Kick-off: a robot base for our hire fleet

A firm that rents robots by the month to warehouses, hospitals and trade fairs wants a differential-drive mobile robot base: a low self-driving platform, steered by the speed difference of two driven wheels, with the customer's equipment bolted on top. Its units change hands often, get bumped, slapped and overloaded, and earn nothing in the workshop.

**Numbers**
- 200 a year. Build cost up to €9,000 each; tooling up to €30,000 in all.
- Payload 80 kg, its centre up to 150 mm off the middle and 400 mm above the mounting face. The structure takes 1,000 N.
- 1.5 m/s on the level; 5% ramps; 15 mm door sills. No wheel may lift in any stop.
- Turns on the spot in an 800 mm aisle. Mounting face at most 280 mm high. Mass at most 85 kg, for the van's tail lift.
- 48 V system, 8 hours at an average 180 W.
- Dry indoor floors, IP20.

**What it meets**
- The firm's cabinets: four M6 screws on 423 × 138 mm, and two 5 mm dowels 118 mm apart, 5 mm ahead of the rear screws.
- The firm's charging posts: a head 50 wide and 32 high, its centre 68 mm above the floor, reaching out 60 mm, with two sprung pins 32 mm apart that press with 20 N each. The robot parks within 10 mm sideways.

**Hire use**
- It works among untrained people. Aim for ISO 3691-4, and say plainly where we fall short.
- Hand controls survive a 200 N blow.
- Battery swapped in 5 minutes; a worn tyre or failed motor changed in an hour, with hand tools.

How it is made, and by whom, is open.

# The design

**What the load does to a low robot**

I expect 75 kg empty and 155 kg laden. Climbing 5% while gaining 0.5 m/s² takes 155 × (0.49 + 0.5) = 153 N, plus about 30 N of rolling drag: 183 N. The hard case is the load's position. At 400 mm above the plate and 150 mm ahead, 80 kg tips the frame forward in the harder stops.

**Turning in 800 mm**

The drive axle goes under the middle of the body. The farthest point is then the bumper's corner, 358 mm from the centre, so the robot sweeps 715 mm. With driven wheels at the rear end, the same body would reach some 530 mm ahead of its axle and sweep over a metre. A middle axle needs casters at both ends, and six wheels on a rigid frame would leave the tyres hanging at the first sill.

**Keeping the tyres loaded**

Sprung drive wheels are the usual answer. I want about 590 N on the two tyres when laden; springs set for that would carry 80% of the empty robot's 736 N and leave the casters light.

So each side gets a rocker without a spring: drive wheel behind its pivot, front caster ahead. The frame stands on the two pivots and two rear casters. Pivot to tyre is 90 mm and pivot to caster contact 102 mm, so with the caster trailing the tyre takes 102/192 = 53% of the pivot's load, whatever that is.

The pivot can hardly go farther back. With the frame estimated at 60 kg, centred 33 mm behind the axle, and the load 150 mm ahead, the joint centre lies at (80 × 150 − 60 × 33)/140 = 72 mm. A pivot behind that would drop the frame on its nose. It sits at 90 mm.

A 15 mm sill turns an arm by 3.3° under its caster and 5.9° under its tyre. Rubber buffers end the travel at 5° and 9°.

**The pivot**

The arm is 10 mm S355 plate. A 20 mm case-hardened pin, pressed into its boss, turns in two bushes, 69 mm between centres, in a milled C45 fork. The fork stands inboard of the arm, clear of the tyre, so the load line falls outside it: 35 mm beyond the outer bush with the caster swivelled outwards. With the load aside a pivot carries about 800 N; a 3 g jolt makes that 2,400 N. The pin then bends at 2,400 × 35/785 = 107 MPa, and the outer bush bears 2,400 × 1.5/(20 × 15) = 12 MPa.

The fork is screwed to floor and main deck. It is nominally 1 mm lower than the gap, and a picked shim fills what welding and coating leave.

**Drive in line with the axle**

The height limit suits motors lying along the axle. A 200 W servo and a 15:1 planetary reducer take 177 mm a side, and the two motors end 18 mm apart.

- Speed: 3,000/15 = 200 rpm on a 150 mm tyre gives 1.57 m/s.
- Torque: 183 × 0.075/2 = 6.9 N m a wheel, against 9 rated. The 27 N m peak is within the reducer's 30.
- Holding: the motor brakes give 0.4 × 15/0.075 = 80 N each; the laden robot needs 76 N in all on 5%.

The tyre's centre plane lies between the centres of two 6005 bearings in a steel housing, so the reducer carries torque and not weight. The tyre is TPU, moulded onto an aluminium rim and keyed by twelve holes.

**A frame from flat plate**

At 200 a year, castings would eat the tooling money. The mass limit allows steel, so the frame is laser-cut S235, mainly 5 and 8 mm, with tabs in slots that set the plates square for welding. If the 1,000 N and the frame's own 590 N all sat midway between pivots and rear casters, they would bend it by 1,590 × 0.33/4 = 131 N m. The two rear ribs stand there; alone, each 5 × 60 mm less a 28 mm cable hole, they take that at about 38 MPa. Farther forward the single centre rib, 5 × 107 mm, would take it at 14 MPa.

Six posts carry a 6 mm top frame, threaded for the cabinets. The 4 mm payload plate lies on it.

**A skin that can be knocked**

A moulded shell needs a tool of some 600 × 450 mm, so the hood is 1.5 mm DC01, cut, bent and welded. Moulds are kept for wheel covers, lamp lenses and tyres. The hood ends 2 mm below the plate and carries no payload. Its six lugs have 9 mm holes for M5 screws, which take up weld error. Behind the bumper the frame stands 1 mm from the hood's face and takes the knock. IP20 permits the open grilles and open-bottomed covers.

**Energy and the battery swap**

48 V × 30 Ah = 1,440 Wh, or 8 hours at 180 W. A rear drawer would need the 312 mm pack to pass between posts 152 mm apart, so the pack lifts out upwards: four hatch screws, one sprung latch bar, and a blind-mate socket below. Tapered acetal runners guide it back.

**Seeing people and stopping**

A 270° lidar sits at the nose, where the tall body narrows to a wedge behind it. A certified safety scanner would strain the cost aim, so I use a navigation lidar with protective-field outputs. A two-channel safety controller reads it, with the bumper, two stop buttons and both wheel encoders. Stops ramp at 0.8 m/s²: 1.5²/1.6 = 1.41 m. For loads more than 100 mm ahead the ramp is 0.5 m/s², and the stop 2.25 m.

**Leads that move**

Motor and encoder leads swing with the arms, flex beside the pivots and pass through windows in the front bulkhead. Grommets line the round cable holes, and edge trim the main deck's window. The hood's loom ends in one plug, with two antenna leads beside it.

**Building and mending**

Frame, hood and arms are welded and coated. Each drive is built on the bench and slid in from the side; then come casters, electrics and harness, the hood from above, top frame, plate, battery and hatch. Most plugs of the computer, controller board and safety controller are reached with only the payload plate off. Each wheel cover has four ears, held from outside by M3 screws in nuts clinched into the hood. Screwed on from inside, the covers would make even a worn tyre cost the payload and 26 screws.

**Check against the brief**

- Payload 80 kg and 1,000 N: to be tested; the members worked above are lightly stressed. The top frame isn't: 1,000 N midway between two posts would bend its 46 × 6 mm side strip at 1,000 × 258/4/276 = 234 MPa, S235's yield, so it must be thicker unless the plate takes enough.
- No wheel lifts in a stop: missed. With the load 150 mm ahead and 400 mm high, the rear casters lift at about 0.5 m/s², which leaves the ramp no margin. A stop down 5%, or a supply failure that drops the brakes, tips the frame onto its front buffers. The pivots must move forward, and the front casters with them, in a longer nose, for their sweep leaves the forks too little room. How far has to be worked out for the hardest of these stops, with the grip it costs the tyres.
- 1.5 m/s: met at 48 V, 1.57; to be tested on a nearly flat pack.
- 5% ramp: torque met; grip on slippery floors to be tested.
- 15 mm sills: arm travel met; climbing to be tested, and doubtful at a crawl: under 430 N, the 75 mm rear casters need 430 × 30/22.5 = 573 N of push, which the tyres' 590 N can hardly grip. Larger ones, or the run-up needed, must be worked out.
- 800 mm aisle: met as drawn, 715; to be checked again with the longer nose. Height: met, 243 of 280. Mass: about 75 kg by estimate and 79 with the larger pack below; whether scanner, nose and top frame fit into the 6 kg left is to be checked.
- 48 V: met by the pack. 8 hours at 180 W: missed once the pack ages; a new one just reaches it, with no reserve. It must hold 40 Ah, for a larger bay and some 4 of the 10 kg in hand: aged to 80%, that is 48 × 40 × 0.8 = 1,536 Wh, only 7% over the need, so the hours are to be tested on an aged pack.
- IP20: to be tested.
- Cabinet pattern: met, with M6 on 423 × 138 mm and dowel holes 118 mm apart, 5 mm ahead; these have no play yet and must be reamed after painting. Charging post: the sizes fit (throat 54 × 36 mm, contacts 32 mm apart and 49 mm behind the bumper's front), the brakes' 160 N withstand the pins' 40, and the funnel catches 16 mm sideways; whether it centres the head is to be tested.
- ISO 3691-4: missed, because the lidar is not a certified safety device. A certified scanner must take its place, in a roomier nose; reversing, which neither it nor the bumper covers, is still to be checked against the standard.
- 200 N blow: to be tested. The rear panel bends at about 31 MPa under its stop button and 43 under the push buttons, but the side button sits in 1.5 mm sheet and needs a backing plate.
- Battery in 5 minutes: missed under a closed cabinet, which covers the hatch and must come off first; to be tested on the bare robot. Can the firm open its cabinets' floors above the hatch, and lift the pack out through them? If not, the pack must slide out below the plate, and posts and rear controls must make way.
- Tyre or motor in an hour: to be tested, and doubtful for the motor. A tyre comes off with the hood on, after four cover screws and five wheel screws. For a motor the payload and 26 screws come off before the hood lifts. If the rest overruns, the hood's sides must open for the drives.
- Cost and tooling: not costed; to be priced before release, scanner included, against €9,000 and €30,000. Flat steel plate, the springless rocker and few moulds serve them; the scanner will strain the first.

One more weak spot: the payload plate's front corners overhang the top frame by 155 mm and are no step for a person. The top frame must reach out under them, sized for 1,000 N on a corner.

The model that follows has none of the changes still open here, and its release waits for both steps:

1. Ask about the cabinets; the answer may move the posts and the rear controls.
2. Redraw pivots, casters, nose, top frame, battery bay and the side button's seat.

design.py (build123d, millimetres) builds the pieces and their assembly, and ends with product, the parts list, where each made piece names the folder of its shop programs. Its other words: bodies: what moves as one, the first standing still; joins: how the copies of a body hold; joints: a tree, each at 0 in the pose drawn; stops: copies that meet at the end of a range; couples: gears, screws, belts and cables; rolls: how it runs on the floor; springs: their two ends; cables: drawn only; order: each copy with the way it comes from, and how far; show: about six seconds of the product at work; along: threaded on before the wire is fixed; carries: the load of its use; yearly: how many are made in a year; spec: the ratings, loads, sizes and flows of such a product; drives: what moves each axis; tools: tool points with their payload. Part 1 of 4:

FILE: design.py
"""Differential-drive mobile base for 80 kg. x forward, y left, z up; the origin lies on the floor under the drive axle."""

import math
from functools import cache

from build123d import *


SIDES = (1, -1)  # left, right
UP, DOWN, AHEAD, BACK, LEFT, RIGHT = (0, 0, 1), (0, 0, -1), (1, 0, 0), (-1, 0, 0), (0, 1, 0), (0, -1, 0)


def pairs(*points):
    """Each point, and its mirror image on the right."""
    return [(x, s * y) for x, y in points for s in SIDES]


def grid(x, y, dx, dy):
    return [(x + i * dx / 2, y + k * dy / 2) for i in SIDES for k in SIDES]


def ring(diameter, count, start=0):
    turns = [math.radians(start + k * 360 / count) for k in range(count)]
    return [(diameter / 2 * math.cos(a), diameter / 2 * math.sin(a)) for a in turns]


def moved(points, to):
    return [(x + to[0], y + to[1]) for x, y in points]


def outline(*left_half):
    """A closed outline from its left half, listed from the front to the rear."""
    return [*left_half, *[(x, -y) for x, y in reversed(left_half)]]


# Fasteners
PITCH = {2.5: 0.45, 3: 0.5, 4: 0.7, 5: 0.8, 6: 1, 12: 1, 16: 1, 22: 1}
CLEAR = {2.5: 2.9, 3: 3.4, 4: 4.5, 5: 5.5, 6: 6.6}
SINK = {3: 6.72, 4: 8.96, 6: 13.44}  # ISO 10642 heads
CAP = {3: (5.5, 3), 4: (7, 4), 5: (8.5, 5), 6: (10, 6)}  # ISO 4762 heads
BUTTON = {2.5: (4.7, 1.4), 3: (5.7, 1.65), 4: (7.6, 2.2)}  # ISO 7380 heads
CLINCH = {3: (4.2, 6.3, 1.5), 4: (5.4, 7.9, 2)}  # hole, body, height
DOWEL = 5
LEAD_IN, SMALL_LEAD, NOSE_LEAD = 0.5, 0.3, 1.5

# Payload plate and hatch
TOP_Z = 243
PLATE_L, PLATE_W, PLATE_R, PLATE_T = 588, 454, 65, 4
PLATE_Z = TOP_Z - PLATE_T
HATCH_X, HATCH_L, HATCH_W, HATCH_R, HATCH_T, HATCH_GAP = -140, 201, 345, 8, 3, 1
HATCH_SCREWS = [(HATCH_X - 94, 0), (HATCH_X + 94, 0), *pairs((HATCH_X, 166))]
PLATE_SCREWS = pairs((-284, 142), (-145, 213), (-56, 196), (-21, 98), (143, 89), (222, 31))
PAYLOAD_HOLES = pairs((-266, 69), (157, 69))  # M6
PAYLOAD_DOWELS = pairs((-261, 59))
PAD_L, PAD_W, PAD_T, PAD_SQUEEZE, PAD_R, PAD_Y = 120, 30, 12, 4, 5, 110

# Hood
HOOD_L, HOOD_W, HOOD_R, SHEET, BEND_R = 582, 448, 62, 1.5, 1.5
THICK_SHEET = 2  # panels that hands work on
HOOD_GAP, TOP_GAP, FACE_GAP = 3, 2, 1  # room round the welded hood, above it, and behind its face, by which it is lined up
FRONT_X, SIDE_Y = HOOD_L / 2, HOOD_W / 2
IN_X, IN_Y = FRONT_X - SHEET, SIDE_Y - SHEET
CORNER_X, CORNER_Y = FRONT_X - HOOD_R, SIDE_Y - HOOD_R
SKIRT_Z, DECK_Z, HOOD_Z = 30, 187, PLATE_Z - TOP_GAP  # the hood stays clear of the plate and carries no payload
STEP_X, NOSE_X, NOSE_Y, WEDGE_LAP = 14, 224, 33, 16
WEDGE_ANGLE = math.degrees(math.atan2(IN_Y - NOSE_Y, NOSE_X - STEP_X))
ARCH_Z, ARCH_R = 93, 84.5  # nothing stands inside the arch, which clears the tyre even with its buffer crushed
COVER_ROOT, COVER_FACE, COVER_DEPTH, COVER_WALL, COVER_RISE = 93, 78, 36, 2.5, 5
COVER_SCREW_R, COVER_EAR = 100, 18  # ears outside the cover let it come off with the hood on
COVER_SCREWS = [*moved(ring(2 * COVER_SCREW_R, 4, 45)[:2], (0, ARCH_Z)), *[(s * COVER_SCREW_R, 45) for s in SIDES]]
OPENING_X, OPENING_Z, OPENING_W, OPENING_H = -183, 130.5, 44, 109
GRILLE_X, GRILLE_Z = -101, 207
GRILLE_RINGS = [(16.25, 3.5, 6, 36), (9, 4, 4, 40)]  # radius, slot width, count, degrees of each slot
FAN_SCREWS = grid(GRILLE_X, GRILLE_Z, 32, 32)  # 40 mm fan
LAMP_H, LAMP_R, LAMP_SKIRT, LAMP_SWEEP, LAMP_DRAFT = 6, 57.7, 10, 89.2, 0.6
CARRIER_H, CARRIER_T, CARRIER_END, STRIP_L, STRIP_W, STRIP_T = 10, 2, 4, 70, 5, 2  # a flat bar across each corner turns its LED strip to the lens
LUG_X, LUG_Y, LUG_MARK = -138, 82, 4  # a notch in the skirt marks where a side lug is welded
LUG_W, LUG_FOOT, LUG_LEG, LUG_HOLE, LUG_FLOAT, WEDGE_LUG = 20, 22.5, 60, 14, 2, 100
LUG_WASHER, LUG_WASHER_T = 15, 2  # DIN 7349
SIDE_STOP_AT = (-183, 200)  # a second stop button, on the left wall
TOP_EAR_W, TOP_EAR_X = 14, -FRONT_X + 1  # ears of the top frame take the rearmost plate screws
NAMEPLATE_L, NAMEPLATE_H, NAMEPLATE_T, NAMEPLATE_FROM, NAMEPLATE_Z = 54, 23, 1, 3, 200
ANTENNA_X, ANTENNA_Y, ANTENNA_D, ANTENNA_H = 170, 147, 50, 12

# Front face, as (y, z)
TRAPEZOID = [(99, 47), (56, 144), (-56, 144), (-99, 47)]
TRAPEZOID_R, PANEL_LAP = 8, 2.5
PANEL_SCREWS = [(s * y, z) for y, z in ((59, 148), (101, 51)) for s in SIDES]
PANEL_SLOTS, PANEL_SLOT = grid(0, 78, 127, 38), (11, 4)
CAMERA_Z, WINDOW_W, WINDOW_H, WINDOW_R = 120, 92, 29, 10
APERTURES = [(-20, 13, 13), (-4.5, 14, 8), (8, 5, 10), (20, 13, 13)]  # y, width, height
BEZEL_SCREWS, BEZEL_T = [(s * 36, 4) for s in SIDES], 1.5
SONAR_Y, SONAR_Z, SONAR_W, SONAR_H, SONAR_R, SONAR_PITCH = 88.5, 141.5, 31, 19, 7, 40
SONAR_SCREWS = [(s * SONAR_Y + k * SONAR_PITCH / 2, SONAR_Z) for s in SIDES for k in SIDES]
DOCK_W, DOCK_H, DOCK_Z = 82, 48, 68
BUMPER, BUMPER_END = 15, CORNER_X - 3
BUMPER_Z = SKIRT_Z + BUMPER / 2
RAIL_H, RAIL_T, RAIL_SCREWS = 10, 2, [(s * y, BUMPER_Z) for y in (58, 150) for s in SIDES]
BUMPER_LEAD, BUMPER_LEAD_D, BUMPER_BUSH_X = (-50, BUMPER_Z), 5, IN_X - 2
TOE_X, TOE_Z = IN_X - FACE_GAP, 43  # the frame backs the hood behind the bumper

# Frame
FRAME_T, DECK_T, REAR_DECK_T, MAIN_DECK_T, GUARD_T, TAB, TAB_PLAY = 5, 6, 8, 8, 3, 30, 0.4
FLOOR_Z = SKIRT_Z - FRAME_T
FLOOR_L, FLOOR_W, MOTOR_PIT = 572, 434, (-40, 6, 38)  # the floor is cut away under each gearmotor: rear, inner and front edge
REAR_DECK_Z, MAIN_DECK_Z, TOP_FRAME_Z = 90, 137, PLATE_Z - DECK_T
BAY_Z, SHELF_Z = REAR_DECK_Z + REAR_DECK_T, MAIN_DECK_Z + MAIN_DECK_T
FRAME_Y, WELL_Y, REAR_DECK_X, MAIN_DECK_X = 198, 197, -264, 252
MID_WALL_X, MID_WALL_TABS = -47.5, (-125, 125)
FRONT_WALL_X, FRONT_WALL_Y, FRONT_WALL_TABS = 87.5, 75, (-60, 60)  # it ends short of the two pivots
BAY_X, BAY_END, BAY_WINDOW = MID_WALL_X - FRAME_T / 2, -152, (-144, 76, 0, 152)
GUARD_FROM, GUARD_TO, GUARD_Z, GUARD_TAB = -100, 100, 180, 45
REAR_RIB_Y, REAR_RIB_END, REAR_RIB_TABS = 67.5, -258, (-170, -100)
NOSE_RIB_Y, NOSE_RIB_TABS, CENTRE_RIB_TAB = 67.5, (115, 160), 62
LEAD_WINDOW, DECK_WINDOW, DECK_WINDOW_R, TRIM_WALL, TRIM_LIP = (10, 58, 62, 122), (96, -58, 180, 58), 10, 0.8, 3.5
GROMMET_HOLE, GROMMET_BORE, GROMMET_LIP = 28, 22, 34
RIB_GROMMETS, DECK_GROMMETS = [(-128, 68), (-80, 68)], pairs((-85, 176))
POST_D, POST_THREAD = 20, 14
LONG_POSTS, SHORT_POSTS = pairs((-248, 86)), pairs((-28, 165), (195, 35))

# Each swing arm is a rocker, with the drive wheel behind its pivot and a front caster ahead. The frame rests on the two pivots and the
# rear casters. The pivots lie nearer to the tyres than to the front casters, and ahead of the frame's centre of mass with any rated payload
PIVOT_X, PIVOT_Z, ARM_RANGE = 90, 60, [-5, 9]  # the arm takes a 20 mm step under its caster, and a 20 mm sill under its tyre
ARM_Y, ARM_T, ARM_HUB, ARM_EYE, ARM_R, ARM_BORE = 186, 10, 36, 21, 15, 52
ARM_OUT = ARM_Y + ARM_T
ARM_BACK_X, ARM_CHIN, ARM_TIP_X, ARM_TIP_R = 25, (175, 102), 232, 3  # the nose arches over what the caster sweeps
BOSS_D, BOSS_SPIGOT, BOSS_FROM, BOSS_L = 36, 30, 170, 28
BUSH_D, BUSH_PRESS, BUSH_BORE, BUSH_L, BUSH_FLANGE, BUSH_FLANGE_T = 23, 0.06, 20, 15, 30, 1.5
SHIM_T, SHIM_LIP = 1, 8  # the room over each fork takes up what cutting, welding and coating leave off size
BRACKET_L, BRACKET_W, BRACKET_H, BRACKET_BASE = 84, 35, MAIN_DECK_Z - SKIRT_Z - SHIM_T, 5
BRACKET_GAP, FORK_R, THRUST_PLAY = BRACKET_L - 2 * BUSH_L, 8.5, 0.2
JOURNAL_L = BRACKET_L + 2 * (BUSH_FLANGE_T + THRUST_PLAY)
BRACKET_Y = BOSS_FROM - JOURNAL_L / 2  # the fork stands inboard of its arm, clear of the tyre
CHEEK_Y = 35
BRACKET_SCREWS, CHEEK_SCREWS, BRACKET_DOWELS, BRACKET_THREAD = grid(0, 0, 18, 2 * CHEEK_Y), pairs((0, CHEEK_Y)), pairs((0, 16)), 14
PIN_D, PIN_SEAT, PIN_HEAD, PIN_HEAD_T, PIN_LEAD, FORK_LEAD = BUSH_BORE - 0.04, BUSH_BORE + 0.03, 24, 3, 1, 1
PIN_FROM, PIN_L, PIN_CENTRE, PIN_ROOT_R = BOSS_FROM - JOURNAL_L, JOURNAL_L + BOSS_L + PIN_HEAD_T, 3, 0.5
KEEPER_T, KEEPER_SCREWS, KEEPER_THREAD = 3, pairs((0, 5)), 9
BUFFER_D, BUFFER_H, BUFFER_STUD, BUMP_BUFFERS, DROOP_BUFFERS = 15, 10, 6, pairs((0, 188)), pairs((222, 191))
CASTER_TRAIL, CASTER_PLATE, CASTER_PLATE_T, CASTER_PITCH, CASTER_HEAD = 20, 70, 5, 54, 15
FRONT_CASTER, FRONT_WHEEL, REAR_CASTER, REAR_WHEEL = (212, 146), 100, (-220, 140), 75
CASTER_HOLES = grid(0, 0, CASTER_PITCH, CASTER_PITCH)
FRONT_CASTER_SCREWS, REAR_CASTER_SCREWS = ([p for at in pairs(caster) for p in moved(CASTER_HOLES, at)] for caster in (FRONT_CASTER, REAR_CASTER))
PERCH_Z, PERCH_T, PERCH_FROM, PERCH_TO, PERCH_TAB, PERCH_HEEL_Y, PERCH_R = FRONT_WHEEL + CASTER_HEAD, 8, 140, 210, 175, 160, 2
PERCH_NOTCH_X, PERCH_NOTCH_W = 223, CASTER_PLATE + 6  # each perch rises into a notch in the main deck

# Drive, as stations along the axle from the middle of the robot
WHEEL_D, WHEEL_W, WHEEL_Y, RATIO = 150, 34, 217, 15
AXLE_Z, TYRE_CROWN, TYRE_R = WHEEL_D / 2, 0.5, 5
RIM_D, RIM_BORE, RIM_WEB, RIM_BAND, RIM_BAND_W, RIM_LEAD = 138, 126, 6, 141, 10, 1
RIM_HUB, RIM_POCKET = 70, 58
RIM_KEYS, RIM_KEY_D, RIM_KEY_DEPTH = 12, 6, 4  # the tyre runs into these holes and is keyed by them
FLANGE, SPIGOT, FLANGE_SCREWS, SHAFT, KEY = 60, 50, ring(70, 4, 45), 14, 5  # 60 mm servo flange, DIN 6885 key
REDUCER_L, OUTPUT_L, MOTOR_SHAFT_L, STATOR_L, BRAKE_L, ENCODER_L = 76, 35, 30, 52, 28, 21
MOTOR_Y = ARM_Y - REDUCER_L
BEARING_BORE, BEARING_D, BEARING_W, BEARING_GAP, BEARING_FLOAT = 25, 47, 12, 7, 0.1  # 6005
BEARING_Y = (ARM_OUT - 1, ARM_OUT - 1 + BEARING_W + BEARING_GAP)
HOUSING_L, HOUSING_D, HOUSING_FLANGE, HOUSING_FLANGE_T, HOUSING_SPIGOT_L, HOUSING_LIP = 30, 58, 82, 8, 4, 42
HUB_Y = WHEEL_Y + WHEEL_W / 2
AXLE_L, AXLE_FLANGE, AXLE_FLANGE_T, AXLE_COLLAR, AXLE_PILOT_L, AXLE_RELIEF = 43, 54, 7, 30, 5, 19
CIRCLIP_T, CIRCLIP_GROOVE, CIRCLIP_SLOT = 1.2, 23.9, 1.3  # DIN 471
WHEEL_SCREWS = ring(41, 5, 90)

# Battery and latch
BATTERY_L, BATTERY_W, BATTERY_H = 168, 312, PLATE_Z - PAD_T + PAD_SQUEEZE - BAY_Z
RUNNER_W, RUNNER_L, RUNNER_H, RUNNER_Y, RUNNER_SCREWS = 36, 28, 130, 164, [(s * 7, 3) for s in SIDES]
RUNNER_LEAD, RUNNER_TAPER, RUNNER_GRIP, RUNNER_COUNTERBORE, RUNNER_PLAY = 5, 40, 50, 10, 1
SOCKET_X, SOCKET_L, SOCKET_W, SOCKET_DROP, SOCKET_SCREWS = -207, 20, 48, 24, pairs((0, 33))
LATCH_Z, GUIDE_Z, LATCH_TRAVEL, LATCH_BITE = 106, 124, 8, 6
BLOCK_W, BLOCK_L, BLOCK_H, BLOCK_BORE, BLOCK_THREAD = 32, 38, 67, 30, 10
BLOCK_FEET, POCKET_SCREWS = [(s * 11, 12) for s in SIDES], [(0, GUIDE_Z + 14), (0, GUIDE_Z + 32)]
PLUNGER_D, PLUNGER_BORE, PLUNGER_RAMP, TAIL_D, TAIL_FLAT, TAIL_THREAD = 8, 8.5, 7, 6, 2.3, 10
GUIDE_BORE, GUIDE_D, GUIDE_T, GUIDE_NOSE, GUIDE_NOSE_L, COLLAR_D, COLLAR_T = 6, 12, 5, 9, 8, 11.6, 2
ROD_END, ROD_STUD, ROD_NECK, ROD_NECK_L, TOMMY_D, TOMMY_Z, BAR_THREAD, BAR_DRILLED = 40, 5, 2.3, 1.1, 2, -11, 5.9, 6.8
BAR_W, BAR_T, BAR_FROM, BAR_H, BAR_Y = 10, 8, 78, 91, 212
SPRING_D, SPRING_WIRE, SPRING_COILS, SPRING_FREE, SPRING_L = 11, 0.8, 6, 29, BLOCK_BORE - 2 * GUIDE_T - COLLAR_T

# Dock, camera and lidar
FACE_X = IN_X - SHEET - FACE_GAP  # the front panel passes down in front of this plane
DOCK_DEPTH, DOCK_FUNNEL, DOCK_WALL, DOCK_END, DOCK_SCREWS = 40, 25, 3, (54, 36), grid(266, 0, 22, 44)
CONTACT_D, CONTACT_H, CONTACT_STUD, CONTACT_Y = 16, 10, 18, 16
CONTACT_NECK, CONTACT_NECK_L, STUD_LEAD = 4.6, 2, 0.7
WASHER_T, NUT_H, TERMINAL_T, TERMINAL_OFFSET, TERMINAL_L = 1.6, 5.2, 1, 9, 12
DOCK_BACK = FACE_X - DOCK_DEPTH - DOCK_WALL
TERMINAL_X = DOCK_BACK - WASHER_T - NUT_H
CAMERA_W, CAMERA_H, CAMERA_DEPTH, CAMERA_SCREWS = 90, 25, 24, [(s * 22.5, 0) for s in SIDES]
BEZEL_X = FACE_X - BUTTON[2.5][1] - BEZEL_T
CAMERA_X = BEZEL_X - CAMERA_DEPTH
HANGER_W, HANGER_SCREWS = 60, pairs((247, 20))
LIDAR_X, LIDAR_W, LIDAR_H, LIDAR_HEAD, LIDAR_SCREWS = 257, 60, 80, 46, grid(0, 0, 40, 40)
LIDAR_PLUG_X, LIDAR_PLUG_Z, CAMERA_PLUG_Y, SONAR_DEPTH = LIDAR_X - LIDAR_W / 2 - 3, SHELF_Z + DECK_T + 15, 37, 13
MOUNT_L, MOUNT_W, MOUNT_SCREWS = 54, 94, grid(0, 0, 36, 78)

# Rear panel, as (y, z)
RECESS_X, RECESS_W, RECESS_LIP, RECESS_SCREWS = -274, 124, 22, pairs((-261, 35))  # the stop button stands 5 proud of the payload plate
STOP_AT, RELEASE_AT, BUTTONS_AT, LOOP_AT = (0, 186), (-28, 90), [(36, 150), (0, 150), (-36, 150)], (-36, 120)
LAN_AT, USB_AT, SWITCH_AT, CHARGE_AT, OUTLET_AT = (36, 120), (0, 120), (0, 62), (-40, 62), (40, 62)
HOLES_22, HOLES_16 = [STOP_AT, LAN_AT, USB_AT, CHARGE_AT, OUTLET_AT, SWITCH_AT], [*BUTTONS_AT, LOOP_AT]
NOTCH_W, NOTCH_TO = 3.2, 12.95  # keyway of a 22.3 hole, IEC 60947-5-1
LOCK_FLATS = 14  # they keep the key switch from turning

# Electrics
FOOT_T, STANDOFF_H, STANDOFF_STUD, BOARD_T, BOARD_R = 3, 6, 6, 1.6, 3
SERVO_AT, SERVO_FEET = (160, 108), grid(0, 0, 110, 50)
RESISTOR_AT, RESISTOR_FEET = (160, 174), [(s * 50, 0) for s in SIDES]
COMPUTER_AT, COMPUTER_FEET = (4, 80), grid(0, 0, 70, 100)
IMU_AT, IMU_FEET, IMU_H = (0, 0), [(s * 25, s * 11) for s in SIDES], 21
HOOD_PLUG_AT, HOOD_SOCKET_FEET, HOOD_PLUG_Z, HOOD_PLUG_H = (78, 0), pairs((0, 32)), 13, 22
RELAY_AT, RELAY_FEET, RELAY_PLUG_X, RELAY_H = (138, 0), pairs((0, 50)), 20, 50
FUSE_AT, FUSE_FEET, FUSE_STUD_Y, FUSE_H = (-172, 0), pairs((0, 43)), 22, 24
CONVERTER_AT, CONVERTER_FEET, CONVERTER_PLUG_X, CONVERTER_H = (-99, -114), grid(0, 0, 56, 62), 26, 32
CONTACTORS_AT, CONTACTOR_FEET, CONTACTOR_H, CONTACTOR_STUD_Y, COIL_PLUG_X = [(-77, 114), (-121, 114)], pairs((0, 28)), 34, 12, -13
POWER_AT, POWER_SIZE, POWER_FEET = (-106, 0), (104, 116), grid(0, 0, 94, 106)
POWER_PLUGS = {
    "battery": (-36, 24), "pack": (-36, -26), "drives": (12, 46), "outlet": (12, 28), "converter": (12, 11), "dock": (30, -25), "charger": (30, -45),
    "precharge": (45, 36), "relay": (31.25, 11), "sense": (43, 8), "release": (-14, -5), "left brake": (28, -1), "right brake": (28, -10)}
CONTROL_AT, CONTROL_SIZE, CONTROL_FEET = (6, -76), (100, 100), grid(0, 0, 90, 90)
CONTROL_PLUGS = {
    "supply": (-26, -42), "battery": (-8, -42), "power board": (10, -42), "drives": (42, -28), "lidar": (42, -10), "relay": (42, 8), "computer": (42, 26),
    "hood": (20, 42), "imu": (-8, 42), "buttons": (-26, 42)}
DECK_SADDLES = [(-6, 180, 0), (-6, -180, 0), (84, 104, 90), (84, -104, 90)]  # x, y, degrees
BAY_SADDLES, WALL_SADDLE, HOOD_SADDLE = [(-246, 140, 90), (-175, 184, 0)], (-55, 212), (240, 66)


def left_and_right(points, x, y):
    """A pattern of the left side about (x, y), then the same turned half round on the right."""
    return [(x + s * u, s * (y + v)) for s in SIDES for u, v in points]


BRACKET_BOLTS, CHEEK_BOLTS, BRACKET_PINS = (left_and_right(p, PIVOT_X, BRACKET_Y) for p in (BRACKET_SCREWS, CHEEK_SCREWS, BRACKET_DOWELS))
RUNNER_BOLTS = left_and_right(RUNNER_SCREWS, HATCH_X, RUNNER_Y)
SERVO_BOLTS = left_and_right(SERVO_FEET, *SERVO_AT)
CONTACTOR_BOLTS = [p for at in CONTACTORS_AT for p in moved(CONTACTOR_FEET, at)]
BLOCK_BOLTS = moved(BLOCK_FEET, (OPENING_X, -FRAME_Y))
FLOOR_UNITS = moved(RELAY_FEET, RELAY_AT) + moved(FUSE_FEET, FUSE_AT) + CONTACTOR_BOLTS + moved(CONVERTER_FEET, CONVERTER_AT)
DECK_UNITS = SERVO_BOLTS + moved(COMPUTER_FEET, COMPUTER_AT) + moved(RESISTOR_FEET, RESISTOR_AT) + moved(HOOD_SOCKET_FEET, HOOD_PLUG_AT)

# Four lugs of the hood stand on the floor plate, and two hang from its wedge wall onto the main deck
LUGS = ([Location((LUG_X, s * IN_Y, SKIRT_Z), -90 * s) for s in SIDES] + [Pos(-IN_X, s * LUG_Y, SKIRT_Z) for s in SIDES]
        + [Location((STEP_X, s * IN_Y, SHELF_Z), -s * WEDGE_ANGLE) * Location((WEDGE_LUG, -s * SHEET), -90 * s) for s in SIDES])
LUG_SCREWS = [tuple((lug * Pos(LUG_HOLE, 0)).position)[:2] for lug in LUGS]

# Drilled holes of the frame's plates, by screw size
FLOOR_TAPS = {3: moved(POWER_FEET, POWER_AT), 4: FLOOR_UNITS, 5: LUG_SCREWS[:4]}
FLOOR_SINKS = {4: DOCK_SCREWS + RECESS_SCREWS, 6: BRACKET_BOLTS}
REAR_DECK_TAPS = {4: moved(SOCKET_SCREWS, (SOCKET_X, 0)), 5: RUNNER_BOLTS, 6: REAR_CASTER_SCREWS}
MAIN_DECK_TAPS = {
    3: moved(CONTROL_FEET, CONTROL_AT) + moved(IMU_FEET, IMU_AT), 4: DECK_UNITS + moved(MOUNT_SCREWS, (LIDAR_X, 0)) + BUMP_BUFFERS + DROOP_BUFFERS,
    5: LUG_SCREWS[4:]}
MAIN_DECK_SINKS = {4: HANGER_SCREWS, 6: CHEEK_BOLTS}
TOP_FRAME_TAPS = {3: HATCH_SCREWS, 4: PLATE_SCREWS, 6: PAYLOAD_HOLES}
TOP_FRAME_SINKS = {4: RECESS_SCREWS, 6: LONG_POSTS + SHORT_POSTS}
DOWEL_SLIP, DOWEL_PRESS = DOWEL + 0.04, DOWEL - 0.03


# Features that many pieces share

def level(z):
    return Plane.XY.offset(z)


def across(x):
    """A plane across the robot: its sketches are drawn in (y, z)."""
    return Plane.YZ.offset(x)


def along(y):
    """A plane along the robot: its sketches are drawn in (x, z), and it faces right."""
    return Plane.XZ.offset(-y)


def circles(points, d, mode=Mode.SUBTRACT):
    with Locations(*points):
        Circle(d / 2, mode=mode)


def window(x0, y0, x1, y1, r=0, mode=Mode.SUBTRACT):
    with Locations(((x0 + x1) / 2, (y0 + y1) / 2)):
        if r:
            RectangleRounded(abs(x1 - x0), abs(y1 - y0), r, mode=mode)
        else:
            Rectangle(abs(x1 - x0), abs(y1 - y0), mode=mode)


def rounded(points, r):
    with BuildSketch() as shape:
        Polygon(*points, align=None)
        fillet(shape.vertices(), r)
    return shape.sketch


def slots(points, dx, dy):
    """Slots for the tabs of a plate that stands on this one."""
    with Locations(*points):
        Rectangle(dx + TAB_PLAY, dy + TAB_PLAY, mode=Mode.SUBTRACT)


def tabs(places, z0, z1):
    for at in places:
        window(at - TAB / 2, z0, at + TAB / 2, z1, mode=Mode.ADD)


def bores(plane, points, d, depth):
    """Holes into the face on that plane, against its normal."""
    with Locations(*[plane.location * Pos(*p) for p in points]):
        Cylinder(d / 2, depth, align=(Align.CENTER, Align.CENTER, Align.MAX), mode=Mode.SUBTRACT)


def tapped(plane, points, size, depth):
    """Blind threads, drilled three pitches deeper."""
    bores(plane, points, size, depth)
    bores(plane, points, size - PITCH[size], depth + 3 * PITCH[size])


def countersinks(z, way, by_size):
    for size, points in by_size.items():
        with Locations(*[facing((x, y, z), way) for x, y in points]):
            CounterSinkHole(CLEAR[size] / 2, SINK[size] / 2, counter_sink_angle=90)


def block(x0, y0, z0, x1, y1, z1, mode=Mode.ADD):
    with Locations(((x0 + x1) / 2, (y0 + y1) / 2, (z0 + z1) / 2)):
        Box(abs(x1 - x0), abs(y1 - y0), abs(z1 - z0), mode=mode)


def drum(d, z0, z1, at=(0, 0), mode=Mode.ADD):
    with Locations((*at, (z0 + z1) / 2)):
        Cylinder(d / 2, abs(z1 - z0), mode=mode)


def chamfered(corners):
    """A turned contour (diameter, z); a third number chamfers that corner."""
    out = []
    for k, (d, z, *c) in enumerate(corners):
        for d1, z1, *_ in (corners[k - 1], corners[(k + 1) % len(corners)]) if c else ():
            share = c[0] / math.hypot((d1 - d) / 2, z1 - z)
            out.append((d + (d1 - d) * share, z + (z1 - z) * share))
        out += [] if c else [(d, z)]
    return out


def half_section(contour):
    with BuildSketch(Plane.XZ) as section:
        Polygon(*[(d / 2, z) for d, z in contour], align=None)
    return section.sketch


def strip(plane, points, t=SHEET, r=BEND_R):
    """The section of bent sheet whose outside runs through the points, turning left."""
    with BuildSketch(plane) as section:
        with BuildLine():
            FilletPolyline(*points, radius=r + t)
            offset(amount=t, side=Side.LEFT)
        make_face()
    return section.sketch


def arch(r):
    with BuildSketch() as shape:
        circles([(0, ARCH_Z)], 2 * r, Mode.ADD)
        window(-r, -10, r, ARCH_Z, mode=Mode.ADD)
    return shape.sketch


def facing(at, way):
    return Plane(origin=at, z_dir=way).location


# Payload plate

def make_payload_plate():
    with BuildPart() as plate:
        with BuildSketch(level(PLATE_Z)):
            RectangleRounded(PLATE_L, PLATE_W, PLATE_R)
            with Locations((HATCH_X, 0)):
                RectangleRounded(HATCH_L + 2 * HATCH_GAP, HATCH_W + 2 * HATCH_GAP, HATCH_R + HATCH_GAP, mode=Mode.SUBTRACT)
            circles(PAYLOAD_HOLES, CLEAR[6])
            circles(PAYLOAD_DOWELS, DOWEL)
        extrude(amount=PLATE_T)
        countersinks(TOP_Z, UP, {4: PLATE_SCREWS})
    return plate.part


def make_hatch():
    with BuildPart() as hatch:
        with BuildSketch(level(PLATE_Z)), Locations((HATCH_X, 0)):
            RectangleRounded(HATCH_L, HATCH_W, HATCH_R)
        extrude(amount=HATCH_T)
        countersinks(PLATE_Z + HATCH_T, UP, {3: HATCH_SCREWS})
    return hatch.part


def make_hatch_pad():
    with BuildPart() as pad:
        with BuildSketch():
            RectangleRounded(PAD_L, PAD_W, PAD_R)
        extrude(amount=PAD_T)
    return pad.part


# Frame

WALL_SLOTS = [(MID_WALL_X, y) for y in MID_WALL_TABS] + [(FRONT_WALL_X, y) for y in FRONT_WALL_TABS]
REAR_RIB_SLOTS = pairs(*[(x, REAR_RIB_Y) for x in REAR_RIB_TABS])
NOSE_RIB_SLOTS = pairs(*[(x, NOSE_RIB_Y) for x in NOSE_RIB_TABS])
FRONT_RIB_SLOTS = [*NOSE_RIB_SLOTS, (CENTRE_RIB_TAB, 0)]


def make_floor():
    front_room, rear_room = 75, 65  # radii that the casters sweep
    rocked = moved([FRONT_CASTER], (-3, 0))[0]  # a front caster comes back a little as its arm rocks
    with BuildPart() as floor:
        with BuildSketch(level(FLOOR_Z)):
            Rectangle(FLOOR_L, FLOOR_W)
            for s in SIDES:
                window(-AXLE_Z - 3, s * WELL_Y, 0, s * 260, 8)
                window(0, s * (ARM_Y - 4), AXLE_Z + 3, s * 260, 8)
                window(MOTOR_PIT[0], s * MOTOR_PIT[1], MOTOR_PIT[2], s * 260, 4)
                for (x, y), room, way in ((rocked, front_room, 1), (REAR_CASTER, rear_room, -1)):
                    circles([(x, s * y)], 2 * room)
                    window(x - way * room, s * y, way * 300, s * 260)
                    window(x, s * (y - 35), way * 300, s * 260)
            slots(WALL_SLOTS, FRAME_T, TAB)
            slots(REAR_RIB_SLOTS + FRONT_RIB_SLOTS, TAB, FRAME_T)
            circles(LONG_POSTS + SHORT_POSTS[2:], 14)  # the driver reaches the post screws through these
            circles(BRACKET_PINS, DOWEL_SLIP)
            for size, points in FLOOR_TAPS.items():
                circles(points, size)
        extrude(amount=FRAME_T)
        countersinks(FLOOR_Z, DOWN, FLOOR_SINKS)
    return floor.part


def make_mid_bulkhead():
    with BuildPart() as wall:
        with BuildSketch(across(MID_WALL_X)):
            window(-WELL_Y, SKIRT_Z, WELL_Y, MAIN_DECK_Z, mode=Mode.ADD)
            tabs(MID_WALL_TABS, FLOOR_Z, SHELF_Z)
            for s in SIDES:
                window(s * 15, BAY_Z + 8, s * 105, MAIN_DECK_Z - 12, 8)  # air ways
        extrude(amount=FRAME_T / 2, both=True)
    return wall.part


def make_front_bulkhead():
    with BuildPart() as wall:
        with BuildSketch(across(FRONT_WALL_X)):
            window(-FRONT_WALL_Y, SKIRT_Z, FRONT_WALL_Y, MAIN_DECK_Z, mode=Mode.ADD)
            tabs(FRONT_WALL_TABS, FLOOR_Z, SHELF_Z)
            y0, z0, y1, z1 = LEAD_WINDOW
            for s in SIDES:
                window(s * y0, z0, s * y1, z1, 10)  # the motor leads swing in these
        extrude(amount=FRAME_T / 2, both=True)
    return wall.part


def make_rear_rib():
    with BuildPart() as rib:
        with BuildSketch(along(0)):
            window(REAR_RIB_END, SKIRT_Z, BAY_X, REAR_DECK_Z, mode=Mode.ADD)
            tabs(REAR_RIB_TABS, FLOOR_Z, BAY_Z)
            circles(RIB_GROMMETS, GROMMET_HOLE)
        extrude(amount=FRAME_T / 2, both=True)
    return rib.part


def make_nose_rib():
    with BuildPart() as rib:
        with BuildSketch(along(0)):
            window(FRONT_WALL_X + FRAME_T / 2, SKIRT_Z, MAIN_DECK_X, MAIN_DECK_Z, mode=Mode.ADD)
            window(MAIN_DECK_X, SKIRT_Z, TOE_X, TOE_Z, mode=Mode.ADD)
            tabs(NOSE_RIB_TABS, FLOOR_Z, SHELF_Z)
        extrude(amount=FRAME_T / 2, both=True)
    return rib.part


def make_centre_rib():  # ties the bulkheads together between the motors
    with BuildPart() as rib:
        with BuildSketch(along(0)):
            window(MID_WALL_X + FRAME_T / 2, SKIRT_Z, FRONT_WALL_X - FRAME_T / 2, MAIN_DECK_Z, mode=Mode.ADD)
            tabs([CENTRE_RIB_TAB], FLOOR_Z, SHELF_Z)
        extrude(amount=FRAME_T / 2, both=True)
    return rib.part


def make_bay_wall():  # shuts the left bay off from wheel and caster; turned over it is the right one
    with BuildPart() as wall:
        path = [(BAY_X, WELL_Y), (BAY_END, WELL_Y), (BAY_END, REAR_RIB_Y + FRAME_T / 2)]
        extrude(strip(level(0), path, GUARD_T, GUARD_T), amount=(REAR_DECK_Z - SKIRT_Z) / 2, both=True)
    return wall.part


def make_wheel_guard():  # stands between the tyre and what lies on the decks
    with BuildPart() as guard:
        with BuildSketch(along(0)) as side:
            window(GUARD_FROM, SHELF_Z, GUARD_TO, GUARD_Z, mode=Mode.ADD)
            window(GUARD_FROM, BAY_Z, BAY_X, SHELF_Z, mode=Mode.ADD)
            tabs([GUARD_TAB], MAIN_DECK_Z, SHELF_Z)
            fillet(side.vertices().group_by(Axis.Y)[-1], 15)
        extrude(amount=GUARD_T / 2, both=True)
    return guard.part


def make_rear_deck():
    with BuildPart() as deck:
        with BuildSketch(level(REAR_DECK_Z)) as plan:
            window(REAR_DECK_X, -FRAME_Y, BAY_X, FRAME_Y, mode=Mode.ADD)
            fillet(plan.vertices().group_by(Axis.X)[0], 35)
            window(-300, -56, -244, 56, 8)  # leads of the rear panel pass down here
            window(-186, -59, 0, 59, 8)  # the fuses are reached through this
            x0, y0, x1, y1 = BAY_WINDOW
            for s in SIDES:
                window(x0, s * y0, x1, s * y1, 4)  # and the contactors and the converter through these
            with Locations((SOCKET_X, 0)):
                Rectangle(SOCKET_L + 0.6, SOCKET_W + 0.6, mode=Mode.SUBTRACT)
            slots(REAR_RIB_SLOTS, TAB, FRAME_T + TAB_PLAY)  # the laser wants a wider slot in this plate
            circles(DECK_GROMMETS, GROMMET_HOLE)
            circles(LONG_POSTS, CLEAR[6])
            for size, points in REAR_DECK_TAPS.items():
                circles(points, size)
        extrude(amount=REAR_DECK_T)
        countersinks(REAR_DECK_Z, DOWN, {4: BLOCK_BOLTS})
    return deck.part


def make_main_deck():
    tongue = LIDAR_X + MOUNT_L / 2
    inner, outer = (FRONT_CASTER[1] - s * PERCH_NOTCH_W / 2 for s in SIDES)
    corner = [(MAIN_DECK_X, inner), (PERCH_NOTCH_X, inner), (PERCH_NOTCH_X, outer), (ARM_TIP_X, outer), (ARM_TIP_X, WELL_Y)]
    with BuildPart() as deck:
        with BuildSketch(level(MAIN_DECK_Z)):
            add(rounded(outline((tongue, MOUNT_W / 2), (MAIN_DECK_X, MOUNT_W / 2), *corner, (BAY_X, WELL_Y)), 2))
            window(*DECK_WINDOW, DECK_WINDOW_R)
            slots(WALL_SLOTS, FRAME_T + TAB_PLAY, TAB)  # the laser wants wider slots in this plate
            slots(FRONT_RIB_SLOTS, TAB, FRAME_T + TAB_PLAY)
            slots(pairs((GUARD_TAB, WELL_Y)), TAB, 2 * GUARD_T)
            circles(SHORT_POSTS, CLEAR[6])
            for size, points in MAIN_DECK_TAPS.items():
                circles(points, size)
        extrude(amount=MAIN_DECK_T)
        countersinks(SHELF_Z, UP, MAIN_DECK_SINKS)
    return deck.part


def make_top_frame():
    x, y = IN_X - HOOD_GAP, IN_Y - HOOD_GAP
    with BuildPart() as frame:
        with BuildSketch(level(TOP_FRAME_Z)):
            add(rounded(outline((232, 42), (STEP_X + 4, y), (-CORNER_X + 10, y), (-x, CORNER_Y - 10)), 8))
            for _, ear in PLATE_SCREWS[:2]:
                window(TOP_EAR_X, ear - TOP_EAR_W / 2, 20 - x, ear + TOP_EAR_W / 2, 2, Mode.ADD)
            with Locations((HATCH_X, 0)):
                RectangleRounded(BATTERY_L + 4, BATTERY_W + 4, 6, mode=Mode.SUBTRACT)
            add(rounded(outline((160, 36), (-4, 184)), 12), mode=Mode.SUBTRACT)
            for size, points in TOP_FRAME_TAPS.items():
                circles(points, size)
        extrude(amount=DECK_T)
        countersinks(PLATE_Z, UP, TOP_FRAME_SINKS)
    return frame.part


def post(length):
    with BuildPart() as bar:
        revolve(half_section(chamfered([(0, 0), (POST_D, 0, LEAD_IN), (POST_D, length, LEAD_IN), (0, length)])))
        for end in (level(length), Plane.XY.reverse()):
            tapped(end, [(0, 0)], 6, POST_THREAD)
    return bar.part


def make_long_post():
    return post(TOP_FRAME_Z - BAY_Z)


def make_short_post():
    return post(TOP_FRAME_Z - SHELF_Z)


# Hood

def wall_section(z, x0, x1):
    with BuildSketch(level(z)) as section:
        RectangleRounded(HOOD_L, HOOD_W, HOOD_R)
        RectangleRounded(2 * IN_X, 2 * IN_Y, HOOD_R - SHEET, mode=Mode.SUBTRACT)
        window(x0, -HOOD_W, x1, HOOD_W, mode=Mode.INTERSECT)
    return section.sketch


def wheel_arch():
    with BuildSketch(along(0)) as cut:
        add(arch(ARCH_R))
        circles(COVER_SCREWS, CLINCH[3][0], Mode.ADD)
    return cut.sketch


def grille():
    with BuildSketch() as holes:
        Circle(3)
        for r, width, count, sweep in GRILLE_RINGS:
            for k in range(count):
                SlotArc(Edge.make_circle(r, start_angle=(k + 0.5) * 360 / count - sweep / 2, end_angle=(k + 0.5) * 360 / count + sweep / 2), width)
    return holes.sketch


def lamp_notches(way, top):
    for s in SIDES:
        block(way * CORNER_X, s * CORNER_Y, top - LAMP_H, way * HOOD_L, s * HOOD_W, top, Mode.SUBTRACT)


def keyed_hole(at):
    """For a 22 mm control that the hand turns."""
    with BuildSketch() as hole:
        circles([at], 22.3, Mode.ADD)
        window(at[0] - NOTCH_W / 2, at[1], at[0] + NOTCH_W / 2, at[1] + NOTCH_TO, mode=Mode.ADD)
    return hole.sketch


def lock_outline(at, play):
    with BuildSketch() as shape, Locations(at):
        Circle((16 + play) / 2)
        Rectangle(LOCK_FLATS + play, 20, mode=Mode.INTERSECT)
    return shape.sketch


def make_rear_wall():
    with BuildPart() as wall:
        extrude(wall_section(SKIRT_Z, -HOOD_L, STEP_X), amount=HOOD_Z - SKIRT_Z)
        extrude(wheel_arch(), amount=HOOD_W, both=True, mode=Mode.SUBTRACT)
        lamp_notches(-1, HOOD_Z)
        with BuildSketch(along(0)):
            with Locations((GRILLE_X, GRILLE_Z)):
                add(grille())
            circles([(LUG_X, SKIRT_Z)], LUG_MARK, Mode.ADD)
        extrude(amount=HOOD_W, both=True, mode=Mode.SUBTRACT)
        with BuildSketch(along(0)), Locations((OPENING_X, OPENING_Z)):
            RectangleRounded(OPENING_W, OPENING_H, 1)
        extrude(amount=HOOD_W, mode=Mode.SUBTRACT)
        bores(along(IN_Y), FAN_SCREWS, CLEAR[3], SHEET)
        with BuildSketch(along(SIDE_Y)):
            add(keyed_hole(SIDE_STOP_AT))
        extrude(amount=SHEET, mode=Mode.SUBTRACT)
        with BuildSketch(across(-FRONT_X)):
            window(-RECESS_W / 2 + 4, 0, RECESS_W / 2 - 4, STOP_AT[1] + 26, 6, Mode.ADD)  # open below, to pass over the stop button
            for _, ear in PLATE_SCREWS[:2]:
                window(ear - TOP_EAR_W / 2 - HOOD_GAP, TOP_FRAME_Z - TOP_GAP, ear + TOP_EAR_W / 2 + HOOD_GAP, TOP_Z, 2, Mode.ADD)
        extrude(amount=SHEET, mode=Mode.SUBTRACT)
    return wall.part


def make_front_wall():
    with BuildPart() as wall:
        extrude(wall_section(SKIRT_Z, STEP_X, HOOD_L), amount=DECK_Z - SKIRT_Z)
        extrude(wheel_arch(), amount=HOOD_W, both=True, mode=Mode.SUBTRACT)
        lamp_notches(1, DECK_Z)
        with BuildSketch(across(IN_X)):
            add(rounded(TRAPEZOID, TRAPEZOID_R))
            window(-DOCK_W / 2, DOCK_Z - DOCK_H / 2, DOCK_W / 2, DOCK_Z, mode=Mode.ADD)
            with Locations(*[(s * SONAR_Y, SONAR_Z) for s in SIDES]):
                RectangleRounded(SONAR_W + 0.6, SONAR_H + 0.6, SONAR_R + 0.3)
            circles(SONAR_SCREWS, CLEAR[2.5], Mode.ADD)
            circles(PANEL_SCREWS, CLEAR[3], Mode.ADD)
            circles(RAIL_SCREWS, CLINCH[3][0], Mode.ADD)
            circles([BUMPER_LEAD], BUMPER_LEAD_D, Mode.ADD)
        extrude(amount=SHEET, mode=Mode.SUBTRACT)
    return wall.part


def make_wedge_wall():
    with BuildPart() as wall:
        path = [(STEP_X - WEDGE_LAP, -IN_Y), (STEP_X, -IN_Y), (NOSE_X, -NOSE_Y), (NOSE_X, NOSE_Y), (STEP_X, IN_Y), (STEP_X - WEDGE_LAP, IN_Y)]
        extrude(strip(level(DECK_Z - SHEET), path), amount=TOP_FRAME_Z - TOP_GAP - DECK_Z + SHEET, dir=UP)
    return wall.part


def make_deck_half():
    """The left half of the front deck; turned over it is the right one."""
    with BuildPart() as deck:
        with BuildSketch():
            Polygon((NOSE_X, NOSE_Y), (IN_X, NOSE_Y), (IN_X, IN_Y), (STEP_X, IN_Y), align=None)
            window(0, 0, STEP_X + 2, HOOD_W)
            window(CORNER_X, CORNER_Y, HOOD_L, HOOD_W)
            circles([(CORNER_X, CORNER_Y)], 2 * LAMP_R - 0.8, Mode.ADD)
            circles([(ANTENNA_X, ANTENNA_Y)], 12.5)
        extrude(amount=SHEET / 2, both=True)
    return deck.part


def make_hood_lug():
    with BuildPart() as lug:
        extrude(strip(along(0), [(0, LUG_LEG), (0, 0), (LUG_FOOT, 0)]), amount=LUG_W / 2, both=True)
        bores(level(SHEET), [(LUG_HOLE, 0)], 5 + 2 * LUG_FLOAT, SHEET)  # the wide hole takes up what welding leaves off size
    return lug.part


CARRIER_CHORD = HOOD_R - SHEET + CARRIER_END, HOOD_R - SHEET - CARRIER_END
CARRIER_L, CARRIER_OUT = math.sqrt(2) * CARRIER_CHORD[0], CARRIER_CHORD[1] / math.sqrt(2)


def make_lamp_carrier():  # its mitred ends lie on the two walls
    x = CARRIER_L / 2
    with BuildPart() as carrier:
        with BuildSketch(along(0)):
            Polygon((x, 0), (-x, 0), (-x - CARRIER_T, -CARRIER_T), (x + CARRIER_T, -CARRIER_T), align=None)
        extrude(amount=CARRIER_H / 2, both=True)
    return carrier.part


def make_front_panel():
    with BuildPart() as panel:
        with BuildSketch(across(IN_X - SHEET)):
            add(rounded(TRAPEZOID, TRAPEZOID_R))
            offset(amount=PANEL_LAP)
            circles(PANEL_SCREWS, 11, Mode.ADD)
            window(-DOCK_W / 2, 0, DOCK_W / 2, DOCK_Z + DOCK_H / 2, 1)
            with Locations((0, CAMERA_Z)):
                RectangleRounded(WINDOW_W, WINDOW_H, WINDOW_R, mode=Mode.SUBTRACT)
            with Locations(*PANEL_SLOTS):
                SlotOverall(*PANEL_SLOT, rotation=90, mode=Mode.SUBTRACT)
            circles(PANEL_SCREWS, CLINCH[3][0])
        extrude(amount=SHEET)
    return panel.part

def make_rear_panel():
    t = THICK_SHEET
    mouth, back, lip, y, relief = HOOD_GAP - IN_X, RECESS_X + t, RECESS_X + RECESS_LIP, RECESS_W / 2, 2 * t + 1
    with BuildPart() as panel:
        extrude(strip(along(0), [(lip, TOP_FRAME_Z), (RECESS_X, TOP_FRAME_Z), (RECESS_X, SKIRT_Z), (lip, SKIRT_Z)], t, t), amount=y - relief, both=True)
        extrude(strip(level(SKIRT_Z + relief), [(mouth, -y), (back, -y), (back, y), (mouth, y)], t, t), amount=TOP_FRAME_Z - SKIRT_Z - 2 * relief, dir=UP)
        with BuildSketch(across(RECESS_X)):
            circles(HOLES_22, 22.3, Mode.ADD)
            circles(HOLES_16, 16.2, Mode.ADD)
            add([keyed_hole(STOP_AT), keyed_hole(SWITCH_AT), lock_outline(RELEASE_AT, 0.2)])
        extrude(amount=t, mode=Mode.SUBTRACT)
        bores(level(TOP_FRAME_Z), RECESS_SCREWS, CLINCH[4][0], TOP_FRAME_Z)
    return panel.part


def cover_body(inset, depth):
    with BuildPart() as body:
        add(arch(COVER_ROOT - inset))
        extrude(amount=depth, taper=math.degrees(math.atan2(COVER_ROOT - COVER_FACE, COVER_DEPTH)))
        split(bisect_by=Plane((0, SKIRT_Z, COVER_WALL), z_dir=(0, COVER_DEPTH - COVER_WALL, -COVER_RISE)))
        split(bisect_by=Plane((0, SKIRT_Z, 0), z_dir=LEFT))  # the lower edge starts level, where the gate is cut off
    return body.part


def cover_room():
    """The hollow of a wheel cover."""
    hollow = cover_body(COVER_WALL * math.hypot(1, (COVER_ROOT - COVER_FACE) / COVER_DEPTH), COVER_DEPTH - COVER_WALL)
    with BuildPart() as room:
        add(hollow)
        fillet(room.faces().sort_by(Axis.Z)[-1].edges().sort_by(Axis.Y)[1:], 1)
    return room.part


def make_wheel_cover():
    skin, room = cover_body(0, COVER_DEPTH), cover_room()
    with BuildPart() as cover:
        add(skin)
        add(room, mode=Mode.SUBTRACT)
        with BuildSketch():
            circles(COVER_SCREWS, COVER_EAR, Mode.ADD)
        extrude(amount=COVER_WALL, taper=0.6)
        bores(level(COVER_WALL), COVER_SCREWS, CLEAR[3], COVER_WALL)
    return cover.part


def make_lamp_lens():
    """A quarter ring whose head fills the notch in the wall; its skirt is bonded inside."""
    sweep = math.radians(LAMP_SWEEP)
    with BuildPart() as lens:
        for r, height in ((HOOD_R, LAMP_H), (HOOD_R - SHEET - 0.05, -LAMP_SKIRT)):
            with BuildSketch(level(-LAMP_H)):
                Circle(r)
                Circle(LAMP_R, mode=Mode.SUBTRACT)
                Polygon((0, 0), (2 * r, 0), (2 * r * math.cos(sweep), 2 * r * math.sin(sweep)), align=None, mode=Mode.INTERSECT)
            extrude(amount=height, taper=LAMP_DRAFT)
    return lens.part


def make_nameplate():
    with BuildPart() as plate:
        with BuildSketch():
            RectangleRounded(NAMEPLATE_L, NAMEPLATE_H, 1)
        extrude(amount=NAMEPLATE_T)
    return plate.part


def bumper_path(out):
    x, y = FRONT_X + out, SIDE_Y + out
    return [(BUMPER_END, -y), (x, -y), (x, y), (BUMPER_END, y)]


def make_bumper_rail():
    with BuildPart() as rail:
        extrude(strip(level(BUMPER_Z), bumper_path(RAIL_T), RAIL_T, HOOD_R), amount=RAIL_H / 2, both=True)
        bores(across(FRONT_X + RAIL_T), RAIL_SCREWS, CLEAR[3], RAIL_T)
        bores(across(FRONT_X + RAIL_T), [BUMPER_LEAD], BUMPER_LEAD_D, RAIL_T)
    return rail.part


# Swing arm

def make_arm_plate():
    low, top, eye = AXLE_Z - ARM_HUB, AXLE_Z + ARM_HUB, PIVOT_X + ARM_EYE
    belly = [(-ARM_HUB, top), (-ARM_HUB, low), (eye, low), ARM_CHIN]
    tip = [(ARM_TIP_X, ARM_CHIN[1]), (ARM_TIP_X, PERCH_Z)]
    back = [(PERCH_FROM, PERCH_Z), (ARM_BACK_X, top)]
    with BuildPart() as arm:
        with BuildSketch(along(0)) as side:
            Polygon(*belly, *tip, *back, align=None)
            for corners, r in ((belly, ARM_R), (tip, ARM_TIP_R)):
                fillet([side.vertices().sort_by_distance(at)[0] for at in corners], r)
            tabs([PERCH_TAB], PERCH_Z, PERCH_Z + PERCH_T)
            circles([(0, AXLE_Z)], ARM_BORE)
            circles(moved(FLANGE_SCREWS, (0, AXLE_Z)), CLEAR[5])
            circles([(PIVOT_X, PIVOT_Z)], BOSS_SPIGOT + TAB_PLAY)
        extrude(amount=ARM_T / 2, both=True)
        chamfer(arm.edges().filter_by(GeomType.CIRCLE).filter_by(lambda e: abs(e.radius - ARM_BORE / 2) < 0.01), LEAD_IN)
    return arm.part


PERCH_SCREWS = moved(CASTER_HOLES, FRONT_CASTER)


def make_caster_perch():  # it lies on the left arm's nose and stiffens it as a flange; turned over it is the right one
    (rear, front), (inner, outer) = ((v - CASTER_PLATE / 2, v + CASTER_PLATE / 2) for v in FRONT_CASTER)
    with BuildPart() as perch:
        with BuildSketch():
            add(rounded([(PERCH_FROM, ARM_OUT), (PERCH_FROM, PERCH_HEEL_Y), (rear, inner), (front, inner), (front, outer), (PERCH_TO, outer), (PERCH_TO, ARM_OUT)], PERCH_R))
            slots([(PERCH_TAB, ARM_OUT)], TAB, 2 * ARM_T)
            circles(PERCH_SCREWS, 6)
        extrude(amount=PERCH_T / 2, both=True)
    return perch.part


BOSS_SHOULDER = ARM_Y - BOSS_FROM


def make_pivot_boss():
    with BuildPart() as boss:
        revolve(half_section(chamfered([
            (BUSH_BORE, 0, LEAD_IN), (BOSS_D, 0, LEAD_IN), (BOSS_D, BOSS_SHOULDER), (BOSS_SPIGOT, BOSS_SHOULDER), (BOSS_SPIGOT, BOSS_L, LEAD_IN), (BUSH_BORE, BOSS_L, LEAD_IN)])))
    return boss.part


PIN_HEIGHT = PIVOT_Z - SKIRT_Z


def make_pivot_bracket():  # a fork with a bush in each cheek; it stands between floor and main deck and is screwed to both
    end, underside = Plane((0, BRACKET_L / 2, PIN_HEIGHT), BACK, LEFT), Plane.XY.reverse()
    with BuildPart() as bracket:
        with BuildSketch(across(0)) as fork:
            window(-BRACKET_L / 2, 0, BRACKET_L / 2, BRACKET_H, mode=Mode.ADD)
            window(-BRACKET_GAP / 2, BRACKET_BASE, BRACKET_GAP / 2, 2 * BRACKET_H, FORK_R)
            chamfer(fork.vertices().group_by(Axis.Y)[-1], FORK_LEAD)  # they lead the fork in under the deck, and the shim in over it
        extrude(amount=BRACKET_W / 2, both=True)
        bores(end, [(0, 0)], BUSH_D, BRACKET_L)
        mouths = bracket.edges().filter_by(GeomType.CIRCLE).sort_by(Axis.Y)
        chamfer([mouths[0], mouths[-1]], LEAD_IN)
        tapped(level(BRACKET_H), CHEEK_SCREWS, 6, BRACKET_THREAD)
        tapped(underside, BRACKET_SCREWS, 6, BRACKET_THREAD)
        bores(underside, BRACKET_DOWELS, DOWEL_PRESS, BRACKET_BASE)
    return bracket.part


def make_bracket_shim():  # picked in steps of 0.1 to slide in between fork and main deck; its lip stops it with the holes in line
    end = BRACKET_L / 2 + SHIM_T
    with BuildPart() as shim:
        extrude(strip(across(0), [(end, -SHIM_LIP), (end, SHIM_T), (-BRACKET_L / 2, SHIM_T)], SHIM_T, SHIM_T), amount=BRACKET_W / 2, both=True)
        bores(level(SHIM_T), CHEEK_SCREWS, CLEAR[6], SHIM_T)
    return shim.part


PIN_SHOULDER = PIN_L - PIN_HEAD_T


def make_pivot_pin():  # it is pressed into the arm's boss up to its head, and turns in the fork's bushes
    centre_hole = [(0, PIN_CENTRE), (2 * PIN_CENTRE * math.tan(math.radians(30)), 0)]
    with BuildPart() as pin:
        revolve(half_section(chamfered([
            *centre_hole, (PIN_D, 0, PIN_LEAD), (PIN_D, JOURNAL_L), (PIN_SEAT, JOURNAL_L), (PIN_SEAT, PIN_SHOULDER), (PIN_HEAD, PIN_SHOULDER),
            (PIN_HEAD, PIN_L, LEAD_IN), (0, PIN_L)])))
        under_head = pin.edges().filter_by(GeomType.CIRCLE).filter_by_position(Axis.Z, PIN_SHOULDER - LEAD_IN, PIN_SHOULDER + LEAD_IN)
        fillet(under_head.sort_by(SortBy.RADIUS)[0], PIN_ROOT_R)
        tapped(Plane.XY.reverse(), KEEPER_SCREWS, 4, KEEPER_THREAD)
    return pin.part


def make_keeper():  # on the pin's inner end, it runs against the flange of the inner bush
    with BuildPart() as keeper:
        with BuildSketch():
            Circle(BUSH_FLANGE / 2)
            circles(KEEPER_SCREWS, CLEAR[4])
        extrude(amount=KEEPER_T)
    return keeper.part


# Wheel and its bearings

SEAT_ENDS = (BEARING_Y[0] + BEARING_W + BEARING_FLOAT - ARM_OUT, BEARING_Y[1] - ARM_OUT)  # the lip is shorter than the spacer, so no bearing is nipped
PILOT_PLAY, OUTER_SEAT, INNER_SEAT = 0.04, BEARING_D + 0.01, BEARING_BORE + 0.01  # the bearing seats are H7 and k5


def make_bearing_housing():  # it alone pilots in the arm; the reducer centres itself by its shaft before the screws are drawn up
    spigot = ARM_BORE - PILOT_PLAY
    with BuildPart() as housing:
        revolve(half_section(chamfered([
            (OUTER_SEAT, -HOUSING_SPIGOT_L, SMALL_LEAD), (spigot, -HOUSING_SPIGOT_L, SMALL_LEAD), (spigot, 0), (HOUSING_FLANGE, 0, LEAD_IN),
            (HOUSING_FLANGE, HOUSING_FLANGE_T, LEAD_IN), (HOUSING_D, HOUSING_FLANGE_T), (HOUSING_D, HOUSING_L, LEAD_IN), (OUTER_SEAT, HOUSING_L, LEAD_IN),
            (OUTER_SEAT, SEAT_ENDS[1]), (HOUSING_LIP, SEAT_ENDS[1]), (HOUSING_LIP, SEAT_ENDS[0]), (OUTER_SEAT, SEAT_ENDS[0])])))
        bores(level(HOUSING_FLANGE_T), FLANGE_SCREWS, CLEAR[5], HOUSING_FLANGE_T)
    return housing.part


AXLE_SHOULDER, AXLE_GROOVE = BEARING_Y[1] + BEARING_W - HUB_Y, BEARING_Y[0] - HUB_Y
AXLE_BORE_END, KEYWAY_TO = ARM_Y + OUTPUT_L + 2 - HUB_Y, SHAFT / 2 + 2.3


def make_stub_axle():
    pilot = BEARING_BORE - PILOT_PLAY
    with BuildPart() as axle:
        revolve(half_section(chamfered([
            (SHAFT, -AXLE_L, LEAD_IN), (INNER_SEAT, -AXLE_L, LEAD_IN), (INNER_SEAT, AXLE_GROOVE - CIRCLIP_SLOT), (CIRCLIP_GROOVE, AXLE_GROOVE - CIRCLIP_SLOT),
            (CIRCLIP_GROOVE, AXLE_GROOVE), (INNER_SEAT, AXLE_GROOVE), (INNER_SEAT, AXLE_SHOULDER), (AXLE_COLLAR, AXLE_SHOULDER), (AXLE_COLLAR, -AXLE_FLANGE_T),
            (AXLE_FLANGE, -AXLE_FLANGE_T, LEAD_IN), (AXLE_FLANGE, 0, LEAD_IN), (pilot, 0), (pilot, AXLE_PILOT_L, LEAD_IN), (AXLE_RELIEF, AXLE_PILOT_L),
            (AXLE_RELIEF, AXLE_BORE_END), (SHAFT, AXLE_BORE_END)])))
        block(0, -KEY / 2, -AXLE_L, KEYWAY_TO, KEY / 2, AXLE_BORE_END, Mode.SUBTRACT)
        bores(Plane.XY, WHEEL_SCREWS, 5, AXLE_FLANGE_T)
    return axle.part


SPACER_BORE = BEARING_BORE + 0.2


def make_bearing_spacer():
    with BuildPart() as spacer:
        revolve(half_section(chamfered([(SPACER_BORE, 0, SMALL_LEAD), (AXLE_COLLAR, 0), (AXLE_COLLAR, BEARING_GAP), (SPACER_BORE, BEARING_GAP, SMALL_LEAD)])))
    return spacer.part


RIM_TREAD = [(RIM_D, -WHEEL_W / 2), (RIM_D, -RIM_BAND_W / 2 - 3), (RIM_BAND, -RIM_BAND_W / 2), (RIM_BAND, RIM_BAND_W / 2), (RIM_D, RIM_BAND_W / 2 + 3), (RIM_D, WHEEL_W / 2)]


RIM_KEY_SEATS = [Plane((x, y, 0), UP, (x, y, 0)) for x, y in ring(RIM_BAND, RIM_KEYS)]
